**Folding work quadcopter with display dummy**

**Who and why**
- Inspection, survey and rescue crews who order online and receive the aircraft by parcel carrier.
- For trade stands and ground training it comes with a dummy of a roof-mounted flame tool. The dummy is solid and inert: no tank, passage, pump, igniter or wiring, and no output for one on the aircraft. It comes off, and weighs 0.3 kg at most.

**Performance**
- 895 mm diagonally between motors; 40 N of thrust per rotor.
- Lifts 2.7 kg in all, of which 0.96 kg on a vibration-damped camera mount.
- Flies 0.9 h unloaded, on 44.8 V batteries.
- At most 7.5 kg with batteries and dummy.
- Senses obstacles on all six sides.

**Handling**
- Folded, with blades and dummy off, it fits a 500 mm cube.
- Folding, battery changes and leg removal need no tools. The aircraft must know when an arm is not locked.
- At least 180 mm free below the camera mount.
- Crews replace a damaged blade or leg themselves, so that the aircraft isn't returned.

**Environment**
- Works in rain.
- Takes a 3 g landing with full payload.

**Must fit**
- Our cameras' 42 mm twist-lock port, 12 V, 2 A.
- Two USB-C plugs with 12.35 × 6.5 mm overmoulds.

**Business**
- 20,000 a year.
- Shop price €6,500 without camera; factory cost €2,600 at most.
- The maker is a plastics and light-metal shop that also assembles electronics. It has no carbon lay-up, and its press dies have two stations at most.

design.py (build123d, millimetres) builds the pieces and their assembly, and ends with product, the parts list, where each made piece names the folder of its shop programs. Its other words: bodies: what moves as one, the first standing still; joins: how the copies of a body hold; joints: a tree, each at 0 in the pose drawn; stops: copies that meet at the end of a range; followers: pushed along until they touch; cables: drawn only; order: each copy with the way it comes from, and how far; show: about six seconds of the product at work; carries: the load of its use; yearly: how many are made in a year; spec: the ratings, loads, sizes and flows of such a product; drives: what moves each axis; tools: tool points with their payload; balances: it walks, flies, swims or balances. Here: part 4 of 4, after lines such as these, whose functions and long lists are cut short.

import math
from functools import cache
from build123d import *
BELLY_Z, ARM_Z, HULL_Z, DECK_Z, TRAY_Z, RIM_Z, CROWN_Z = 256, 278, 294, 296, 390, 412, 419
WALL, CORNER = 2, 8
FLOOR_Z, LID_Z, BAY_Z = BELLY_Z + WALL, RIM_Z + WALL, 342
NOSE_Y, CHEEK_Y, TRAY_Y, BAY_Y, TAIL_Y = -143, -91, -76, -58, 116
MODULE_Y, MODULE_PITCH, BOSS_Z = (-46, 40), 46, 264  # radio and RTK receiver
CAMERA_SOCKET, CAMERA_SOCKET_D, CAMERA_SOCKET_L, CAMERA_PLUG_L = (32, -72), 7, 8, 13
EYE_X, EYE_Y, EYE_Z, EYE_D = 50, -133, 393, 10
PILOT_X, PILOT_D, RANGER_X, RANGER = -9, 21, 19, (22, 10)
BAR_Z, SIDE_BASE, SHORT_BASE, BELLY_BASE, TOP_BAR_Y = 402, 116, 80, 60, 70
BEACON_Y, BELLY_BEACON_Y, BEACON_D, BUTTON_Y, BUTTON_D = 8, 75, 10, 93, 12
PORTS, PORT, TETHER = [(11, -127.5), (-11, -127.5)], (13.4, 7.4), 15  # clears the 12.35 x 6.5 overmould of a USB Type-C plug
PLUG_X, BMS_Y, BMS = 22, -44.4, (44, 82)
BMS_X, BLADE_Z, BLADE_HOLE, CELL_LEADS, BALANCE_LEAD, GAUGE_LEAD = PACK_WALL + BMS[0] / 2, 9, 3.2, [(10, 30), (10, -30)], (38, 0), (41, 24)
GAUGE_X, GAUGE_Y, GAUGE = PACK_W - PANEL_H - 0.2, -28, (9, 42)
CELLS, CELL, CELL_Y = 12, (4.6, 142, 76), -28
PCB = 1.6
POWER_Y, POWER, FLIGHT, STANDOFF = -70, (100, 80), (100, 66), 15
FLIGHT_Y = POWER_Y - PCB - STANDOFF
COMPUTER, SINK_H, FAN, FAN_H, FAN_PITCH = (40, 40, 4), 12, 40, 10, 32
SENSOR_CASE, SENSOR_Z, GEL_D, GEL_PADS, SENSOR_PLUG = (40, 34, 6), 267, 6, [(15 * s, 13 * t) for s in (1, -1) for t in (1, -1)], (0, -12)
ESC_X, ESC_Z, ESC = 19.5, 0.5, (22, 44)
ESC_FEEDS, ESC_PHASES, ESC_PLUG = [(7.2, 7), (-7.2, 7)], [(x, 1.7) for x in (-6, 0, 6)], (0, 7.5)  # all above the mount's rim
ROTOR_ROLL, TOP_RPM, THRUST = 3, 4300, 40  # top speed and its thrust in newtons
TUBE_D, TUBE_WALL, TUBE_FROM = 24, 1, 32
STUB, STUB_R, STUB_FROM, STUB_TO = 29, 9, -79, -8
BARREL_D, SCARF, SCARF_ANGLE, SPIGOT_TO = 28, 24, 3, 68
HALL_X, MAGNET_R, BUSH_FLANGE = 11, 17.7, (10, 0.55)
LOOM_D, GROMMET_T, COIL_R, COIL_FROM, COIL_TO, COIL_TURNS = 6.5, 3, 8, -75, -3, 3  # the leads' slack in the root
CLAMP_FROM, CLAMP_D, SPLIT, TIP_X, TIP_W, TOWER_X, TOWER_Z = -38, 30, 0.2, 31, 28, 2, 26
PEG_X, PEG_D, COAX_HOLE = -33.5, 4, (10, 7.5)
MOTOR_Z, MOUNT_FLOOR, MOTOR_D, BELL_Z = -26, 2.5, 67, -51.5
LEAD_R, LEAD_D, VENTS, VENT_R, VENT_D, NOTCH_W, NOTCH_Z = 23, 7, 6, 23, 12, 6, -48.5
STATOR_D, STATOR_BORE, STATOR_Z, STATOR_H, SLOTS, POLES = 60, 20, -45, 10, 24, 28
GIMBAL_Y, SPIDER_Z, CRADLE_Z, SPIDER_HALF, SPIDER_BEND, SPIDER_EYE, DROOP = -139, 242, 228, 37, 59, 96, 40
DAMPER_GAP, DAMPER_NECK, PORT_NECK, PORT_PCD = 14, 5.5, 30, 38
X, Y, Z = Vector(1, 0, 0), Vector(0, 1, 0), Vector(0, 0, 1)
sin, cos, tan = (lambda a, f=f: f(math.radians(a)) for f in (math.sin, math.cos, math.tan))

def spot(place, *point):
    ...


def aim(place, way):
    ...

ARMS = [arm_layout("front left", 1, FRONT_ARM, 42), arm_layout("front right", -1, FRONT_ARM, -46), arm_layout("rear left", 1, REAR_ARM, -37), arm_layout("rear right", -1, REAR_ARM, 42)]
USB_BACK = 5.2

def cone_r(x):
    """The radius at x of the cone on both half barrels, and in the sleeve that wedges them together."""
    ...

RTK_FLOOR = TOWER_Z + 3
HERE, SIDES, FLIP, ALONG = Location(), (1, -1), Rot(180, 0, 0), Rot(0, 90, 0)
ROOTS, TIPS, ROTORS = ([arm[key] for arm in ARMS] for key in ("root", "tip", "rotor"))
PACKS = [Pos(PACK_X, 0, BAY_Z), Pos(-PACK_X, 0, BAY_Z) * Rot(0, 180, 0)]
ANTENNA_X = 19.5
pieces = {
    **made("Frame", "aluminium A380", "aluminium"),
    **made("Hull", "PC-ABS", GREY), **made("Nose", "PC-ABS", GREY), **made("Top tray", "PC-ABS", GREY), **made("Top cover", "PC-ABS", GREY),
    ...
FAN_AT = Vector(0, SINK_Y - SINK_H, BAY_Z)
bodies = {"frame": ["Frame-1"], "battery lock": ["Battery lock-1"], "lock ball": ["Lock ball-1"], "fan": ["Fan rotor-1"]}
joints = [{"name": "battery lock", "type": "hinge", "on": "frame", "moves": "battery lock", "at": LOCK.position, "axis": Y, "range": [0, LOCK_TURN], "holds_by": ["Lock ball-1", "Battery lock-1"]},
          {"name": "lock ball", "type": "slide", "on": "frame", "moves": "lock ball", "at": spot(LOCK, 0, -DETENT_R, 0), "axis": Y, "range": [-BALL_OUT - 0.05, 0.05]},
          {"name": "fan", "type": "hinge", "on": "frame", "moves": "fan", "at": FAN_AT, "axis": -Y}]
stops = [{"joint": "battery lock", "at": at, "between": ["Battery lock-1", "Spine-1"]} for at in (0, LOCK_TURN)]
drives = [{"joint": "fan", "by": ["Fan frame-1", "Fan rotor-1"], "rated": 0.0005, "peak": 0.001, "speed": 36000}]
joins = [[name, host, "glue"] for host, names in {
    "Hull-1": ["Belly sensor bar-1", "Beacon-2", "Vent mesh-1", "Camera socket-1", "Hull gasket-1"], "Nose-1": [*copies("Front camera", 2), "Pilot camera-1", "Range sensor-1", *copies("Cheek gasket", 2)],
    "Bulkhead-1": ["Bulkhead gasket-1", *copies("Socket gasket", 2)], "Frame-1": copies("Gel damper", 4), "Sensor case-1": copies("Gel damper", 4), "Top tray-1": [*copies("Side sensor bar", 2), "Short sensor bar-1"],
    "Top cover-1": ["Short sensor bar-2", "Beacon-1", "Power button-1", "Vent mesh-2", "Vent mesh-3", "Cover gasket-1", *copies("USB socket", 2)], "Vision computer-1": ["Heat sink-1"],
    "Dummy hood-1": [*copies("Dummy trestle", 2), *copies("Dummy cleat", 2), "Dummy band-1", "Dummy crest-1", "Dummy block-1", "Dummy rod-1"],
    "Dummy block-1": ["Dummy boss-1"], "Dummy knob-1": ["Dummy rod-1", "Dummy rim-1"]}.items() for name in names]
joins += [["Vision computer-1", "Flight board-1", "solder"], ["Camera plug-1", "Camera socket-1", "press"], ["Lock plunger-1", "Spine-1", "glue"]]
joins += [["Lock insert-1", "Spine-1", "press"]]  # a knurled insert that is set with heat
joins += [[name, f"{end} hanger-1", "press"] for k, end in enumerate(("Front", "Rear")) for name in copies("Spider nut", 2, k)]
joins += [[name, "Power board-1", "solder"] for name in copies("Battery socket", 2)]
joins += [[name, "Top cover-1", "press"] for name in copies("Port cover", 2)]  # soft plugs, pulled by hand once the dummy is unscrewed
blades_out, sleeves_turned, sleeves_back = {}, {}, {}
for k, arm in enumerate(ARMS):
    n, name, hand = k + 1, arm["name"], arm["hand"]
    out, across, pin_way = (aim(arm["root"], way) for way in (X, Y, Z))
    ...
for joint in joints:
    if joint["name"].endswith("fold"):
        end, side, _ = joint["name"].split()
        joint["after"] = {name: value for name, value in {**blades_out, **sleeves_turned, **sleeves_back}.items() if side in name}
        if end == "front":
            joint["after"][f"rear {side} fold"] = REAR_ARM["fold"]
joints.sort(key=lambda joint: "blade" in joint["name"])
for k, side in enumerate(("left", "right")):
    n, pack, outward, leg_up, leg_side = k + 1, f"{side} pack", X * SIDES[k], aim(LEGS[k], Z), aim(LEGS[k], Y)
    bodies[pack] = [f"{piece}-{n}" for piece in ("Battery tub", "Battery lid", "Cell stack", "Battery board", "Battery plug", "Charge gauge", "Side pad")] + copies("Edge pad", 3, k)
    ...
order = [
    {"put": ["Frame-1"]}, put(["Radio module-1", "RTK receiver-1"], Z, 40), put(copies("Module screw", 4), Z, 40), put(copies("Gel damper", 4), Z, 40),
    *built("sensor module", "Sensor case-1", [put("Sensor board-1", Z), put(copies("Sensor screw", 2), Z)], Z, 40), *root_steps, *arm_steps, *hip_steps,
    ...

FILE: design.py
def cable(d, colour, points, first=None, last=None):
    """A cable through (body, point) pairs; first and last are the ways in which it leaves and arrives."""
    spots = [Vector(point) for body, point in points]
    legs = [(b - a).normalized() for a, b in zip(spots, spots[1:])]
    runs = [(b - a).length for a, b in zip(spots, spots[1:])]
    ways = [legs[0] if first is None else first, *((a * p + b * q).normalized() for a, b, p, q in zip(legs, legs[1:], runs, runs[1:])), legs[-1] if last is None else last]
    return {"d": d, "finish": f"{colour} rubber", "through": [[body, point, way] for (body, _), point, way in zip(points, spots, ways)]}


def on(body, place, *points):
    return [(body, spot(place, *point)) for point in points]


def inside(*points):
    return on("frame", HERE, *points)


# Plugs along the flight board's upper and lower edges, and the power board's lower edge: their x
UPPER_PLUGS = {"left camera": 36, "left bar": 28, "range sensor": 20, "left USB": 11.5, "beacon": 4, "button": -3.1, "pilot camera": -11.2, "right USB": -19.6, "right bar": -28, "right camera": -36}
UPPER_REAR_PLUGS = {"rear bar": 19, "top bar": -19}
LOWER_PLUGS = {"front left lock": 3.5, "front right lock": -3.5, "front left": 12, "front right": -12, "fan": 21, "sensors": -25}
LOWER_REAR_PLUGS = {"belly bar": 0, "radio": 8, "RTK": -8, "rear left": 17, "rear right": -17, "rear left lock": 25.5, "rear right lock": -25.5, "camera port": 34, "belly beacon": -32}
POWER_PLUGS = {"front left": 9, "front right": -9, "rear left": 32, "rear right": -32}
LINK_WIRES, LINK_PITCH = 12, 1.5
AHEAD_Y, BEHIND_Y, FEED_Y = FLIGHT_Y - PCB - 1.5, FLIGHT_Y + 1.5, POWER_Y - PCB - 2.6
UPPER_Z, LOWER_Z, FEED_Z = BAY_Z + FLIGHT[1] / 2, BAY_Z - FLIGHT[1] / 2, BAY_Z - POWER[1] / 2


def to_upper(name, first, *points):
    x, y = (UPPER_PLUGS[name], AHEAD_Y) if name in UPPER_PLUGS else (UPPER_REAR_PLUGS[name], BEHIND_Y)
    return cable(2, "black", inside(*points, (x, y, UPPER_Z + 8), (x, y, UPPER_Z)), first, -Z)


def lower_plug(name):
    return (LOWER_PLUGS[name], AHEAD_Y, LOWER_Z) if name in LOWER_PLUGS else (LOWER_REAR_PLUGS[name], BEHIND_Y, LOWER_Z)


def from_lower(name, last, *points):
    return cable(2, "black", inside(lower_plug(name), *points), -Z, last)


def link_wire(x):
    """Loops from a side-entry plug on the power board to one on the flight board."""
    start, end = POWER_Y - PCB - 2.5, FLIGHT_Y + 2.5
    return cable(1.2, "grey", inside((x, start, UPPER_Z), (x, (start + end) / 2, UPPER_Z + (start - end) / 2), (x, end, UPPER_Z)), Z, -Z)


def arm_cables(arm):
    name, side, root, tip = arm["name"], arm["side"], arm["root"], arm["tip"]
    body, front, out, up = f"{name} arm", name.startswith("front"), aim(root, X), aim(tip, Z)
    line = tip * Pos(-arm["length"], 0, 0)

    def lane(y, z):
        """Through root, fold and tube. Between the two grommets a loose coil holds 46 spare or more; the fold draws 38."""
        near, phase, steps = math.hypot(y, z), math.degrees(math.atan2(z, y)), 6 * COIL_TURNS
        coil = []
        for t in (k / steps for k in range(1, steps)):
            r, a = near + (COIL_R - near) * sin(180 * t) ** 1.5, phase + 360 * COIL_TURNS * t
            coil.append((COIL_FROM + (COIL_TO - COIL_FROM) * t, r * cos(a), r * sin(a)))
        return on("frame", line, (STUB_FROM - 6, y, z), (STUB_FROM + 1, y, z), *coil, (COIL_TO + 3, y, z)) + on(body, line, (SCARF - 2, y, z), (TUBE_FROM, y, z)) + on(body, tip, (-20, y, z))

    def aft(x, z):
        return [] if front else inside((side * x, -56, z), (side * (x - 8), 40, z))

    runs = []
    for colour, pole, (y, z) in zip(("red", "black"), SIDES, ESC_FEEDS):
        feed = inside((POWER_PLUGS[name] - 2.5 * pole, FEED_Y, FEED_Z)) + aft(22 + 1.5 * pole * side, 282)
        runs.append(cable(2.4, colour, feed + lane(1.25 * pole, -1.2) + on(body, tip, (ESC_X, y, ESC_Z + z)), -Z, out))
    runs.append(cable(2.4, "grey", inside(lower_plug(name)) + aft(17, 286) + lane(0, 1) + on(body, tip, (ESC_X, ESC_PLUG[0], ESC_Z + ESC_PLUG[1])), -Z, out))
    sensor = on("frame", line, (STUB_FROM - 6, 0, -2.5), (STUB_FROM + 4, 0, -2.5)) + on("frame", root, (-25, 0, 0), (2, -5.5, 0), (HALL_X, 3.6 - cone_r(HALL_X), 0))
    runs.append(cable(1.2, "grey", inside(lower_plug(f"{name} lock")) + aft(20, 286) + sensor, -Z, aim(root, (0.2, -1, 0)).normalized()))
    top = BOSS_Z + PCB + 4
    feeds = [inside((side * 4, MODULE_Y[0] - 12, top), (side * 4, -76, 279))] if front else [inside((side * 6, MODULE_Y[1], top), (side * 9, 57, 280)), inside((side * 4, MODULE_Y[0] + 4, top + 1), (side * 4, -23, 280), (side * 5, 42, 283))]
    for feed, y in zip(feeds, (1, -1)):
        rise = [(2, 2.5 + y, 3), (COAX_HOLE[0] + 0.8 * y, COAX_HOLE[1], 16), (COAX_HOLE[0] + 0.8 * y, COAX_HOLE[1], RTK_FLOOR)] + [(ANTENNA_X - 0.5, 3, TOWER_Z + 13)] * front
        runs.append(cable(1.4, "black", feed + lane(2 * y, 1.2) + on(body, tip, *rise), last=out if front else up))
    # The phase leads, 1.5 mm2 in PTFE, rise in front of the board to pads that an iron reaches above the mount.
    for colour, a, (y, z) in zip(("blue", "yellow", "orange"), (-60, 180, 60), ESC_PHASES):
        u, v, ahead = LEAD_R + 1.4 * cos(a), 1.4 * sin(a), TIP_X - 3.2
        points = [(ESC_X + PCB, y, ESC_Z + z), (ahead, y, ESC_Z + z + ESC_X + PCB - ahead), (u, v, MOTOR_Z + MOUNT_FLOOR), (u, v, STATOR_Z + STATOR_H + 2)]
        runs.append({"d": 2.2, "finish": f"{colour} rubber", "through": [[*point, way] for point, way in zip(on(body, tip, *points), (out, -up, -up, -up))]})
    return runs


def pack_cables(body, place):
    runs = [cable(d, colour, on(body, place, (x, CELL_Y, z), (x, BMS_Y, z))) for d, colour, (x, z) in zip((3.6, 3.6, 3), ("red", "black", "white"), [*CELL_LEADS, BALANCE_LEAD])]
    tail = [(GAUGE_X, GAUGE_Y - 1, 0), (58, GAUGE_Y - 2, 0), (53, -35, -12), (49, -36, -24), (46, -37, -12), (47, -40, 16), (GAUGE_LEAD[0], BMS_Y + 0.3, GAUGE_LEAD[1])]  # long enough to plug in beside the tub
    return [*runs, cable(0.4, "orange", on(body, place, *tail), aim(place, -X), aim(place, -X))]


# Rails. 44.8 V, 52 A peak from both packs: each cell stack, through the fuse, switches and shunt of its battery board and its blade plug, to the bus on the power board.
#   A pack closes its charge switch only within 0.5 V of the bus, so that one can't charge the other; braking rotors feed back into the packs.
#   From the bus a red and a black lead (13 A peak) run through each arm to its speed controller, and three phase leads (16 A) on to the stator.
#   Each speed controller makes its own 12 V and 3.3 V, and takes its throttle from the flight board by the grey arm cable.
# 12 V from two converters on the power board, each behind its own fuse: 2 A for the camera port, 2.4 A for the flight board.
# 5 V from three 3 A converters on the flight board, each with its own current limit: vision computer and fan (1.8 A); cameras, range sensors, radio and RTK receiver (2.4 A); USB sockets and beacons (0.4 A).
# 3.3 V, 0.3 A, from a fourth: controller, sensor board and lock sensors.
# One pole of the power button wakes both battery boards, whose controllers then boot their cell monitors. The flight board reads the other pole, and has a bus to each pack.
# The rotors have no mechanical brakes or encoders, and the remote control stops them. Nothing feeds the dummy.
cables = [
    *[run for arm in ARMS for run in arm_cables(arm)],
    *pack_cables("left pack", PACKS[0]), *pack_cables("right pack", PACKS[1]),
    *[link_wire(LINK_PITCH * (k - (LINK_WIRES - 1) / 2)) for k in range(LINK_WIRES)],
    *[to_upper(f"{name} camera", Y, (side * EYE_X, EYE_Y + WALL + 8, EYE_Z), (side * 42, -104, EYE_Z)) for name, side in (("left", 1), ("right", -1))],
    *[to_upper(f"{name} bar", -X * side, (side * 56.8, -28, BAR_Z), (side * 38, -42, 401.5), (side * 29, -74, 401.5)) for name, side in (("left", 1), ("right", -1))],
    *[to_upper(f"{name} USB", Y, (x, y + USB_BACK, RIM_Z - 4), (UPPER_PLUGS[f"{name} USB"], -103, 404)) for name, (x, y) in zip(("left", "right"), PORTS)],
    to_upper("pilot camera", Y, (PILOT_X, NOSE_Y + WALL + 8, EYE_Z), (-12, -102, EYE_Z)),
    to_upper("range sensor", Y, (RANGER_X, NOSE_Y + WALL + 5, EYE_Z), (20, -102, EYE_Z)),
    to_upper("rear bar", -Y, (16, TAIL_Y - 7.2, BAR_Z), (16, -74, 401.5)),
    to_upper("top bar", -Z, (-16, TOP_BAR_Y, CROWN_Z - WALL - 5), (-16, 54, 401.5), (-16, -74, 401.5)),
    to_upper("beacon", -Z, (4, BEACON_Y, CROWN_Z - WALL - 3), (4, -8, 401.5), (4, -74, 401.5)),
    to_upper("button", -Z, (-3, BUTTON_Y, CROWN_Z - 10), (-4, 80, 400), (-4, -74, 401.5)),
    from_lower("fan", Z, (18, -99, 299), (12, FAN_AT.Y - 5, 310), (12, FAN_AT.Y - 5, BAY_Z - FAN / 2)),
    from_lower("camera port", -Z, (*CAMERA_SOCKET, BELLY_Z + CAMERA_SOCKET_L)),
    cable(2, "black", inside((*CAMERA_SOCKET, BELLY_Z - CAMERA_PLUG_L), (31, -75, 222), (26, -86, 213), (12, -100, 224), (2, -111, 235), (0, GIMBAL_Y + PORT_NECK / 2, CRADLE_Z + 8)), -Z, -Y),  # hangs slack past the dampers
    from_lower("sensors", Y, (-16, -72, 287), (-2, -36, 279), (SENSOR_PLUG[0], SENSOR_PLUG[1] - 3, SENSOR_Z + SENSOR_CASE[2] + PCB + 1.6)),
    from_lower("radio", Y, (10, -80, 281), (12, MODULE_Y[0] - 12, BOSS_Z + 4)),
    from_lower("RTK", Y, (-9, -62, 280), (-9, 20, 279), (-12, MODULE_Y[1] + 4, BOSS_Z + PCB + 5)),
    from_lower("belly bar", -Z, (8, -62, 283), (27, -16, 279), (28, 0, FLOOR_Z + 5)),
    from_lower("belly beacon", -Z, (-14, -64, 290), (0, -20, 286), (0, 58, 282), (0, BELLY_BEACON_Y, FLOOR_Z + 3)),
]

stowed = {end: {f"{arm['name']} fold": arm["fold"] for arm in ARMS if end in arm["name"]} for end in ("rear", "front")}
product = {
    "name": "Folding industrial quadcopter with an inert display dummy",
    "yearly": 20000,
    "pieces": pieces, "bodies": bodies, "joins": joins, "joints": joints, "stops": stops, "drives": drives,
    "followers": [{"joint": "lock ball", "between": ["Lock ball-1", "Battery lock-1"], "toward": 1}], "cables": cables, "order": order,
    "balances": True,
    "tools": [{"on": "Camera port-1", "at": (0, GIMBAL_Y, CRADLE_Z - 22), "payload_kg": 0.96}],  # the limit of one damped mount; the aircraft lifts 2.7 kg in all
    "carries": [{"on": ["Camera port-1"], "newtons": 9.4}],
    "show": [{"move": {"fan": 2160, **{f"{arm['name']} rotor": 2160 for arm in ARMS}}, "seconds": 3, "steady": True},
             {"move": {**blades_out, **sleeves_turned}, "seconds": 0.7}, {"move": sleeves_back, "seconds": 0.4}, {"move": stowed["rear"], "seconds": 1}, {"move": stowed["front"], "seconds": 1}],
    "spec": {"grams": 6470 + 250,  # the aircraft with two packs, and an estimate for the dummy
             "volts": 44.8, "run_hours": 0.9,
             "loads": [{"on": f"Motor base-{k + 1}", "newtons": THRUST, "way": aim(tip, Z), "at": spot(tip, 0, 0, MOTOR_Z)} for k, tip in enumerate(TIPS)]},
}
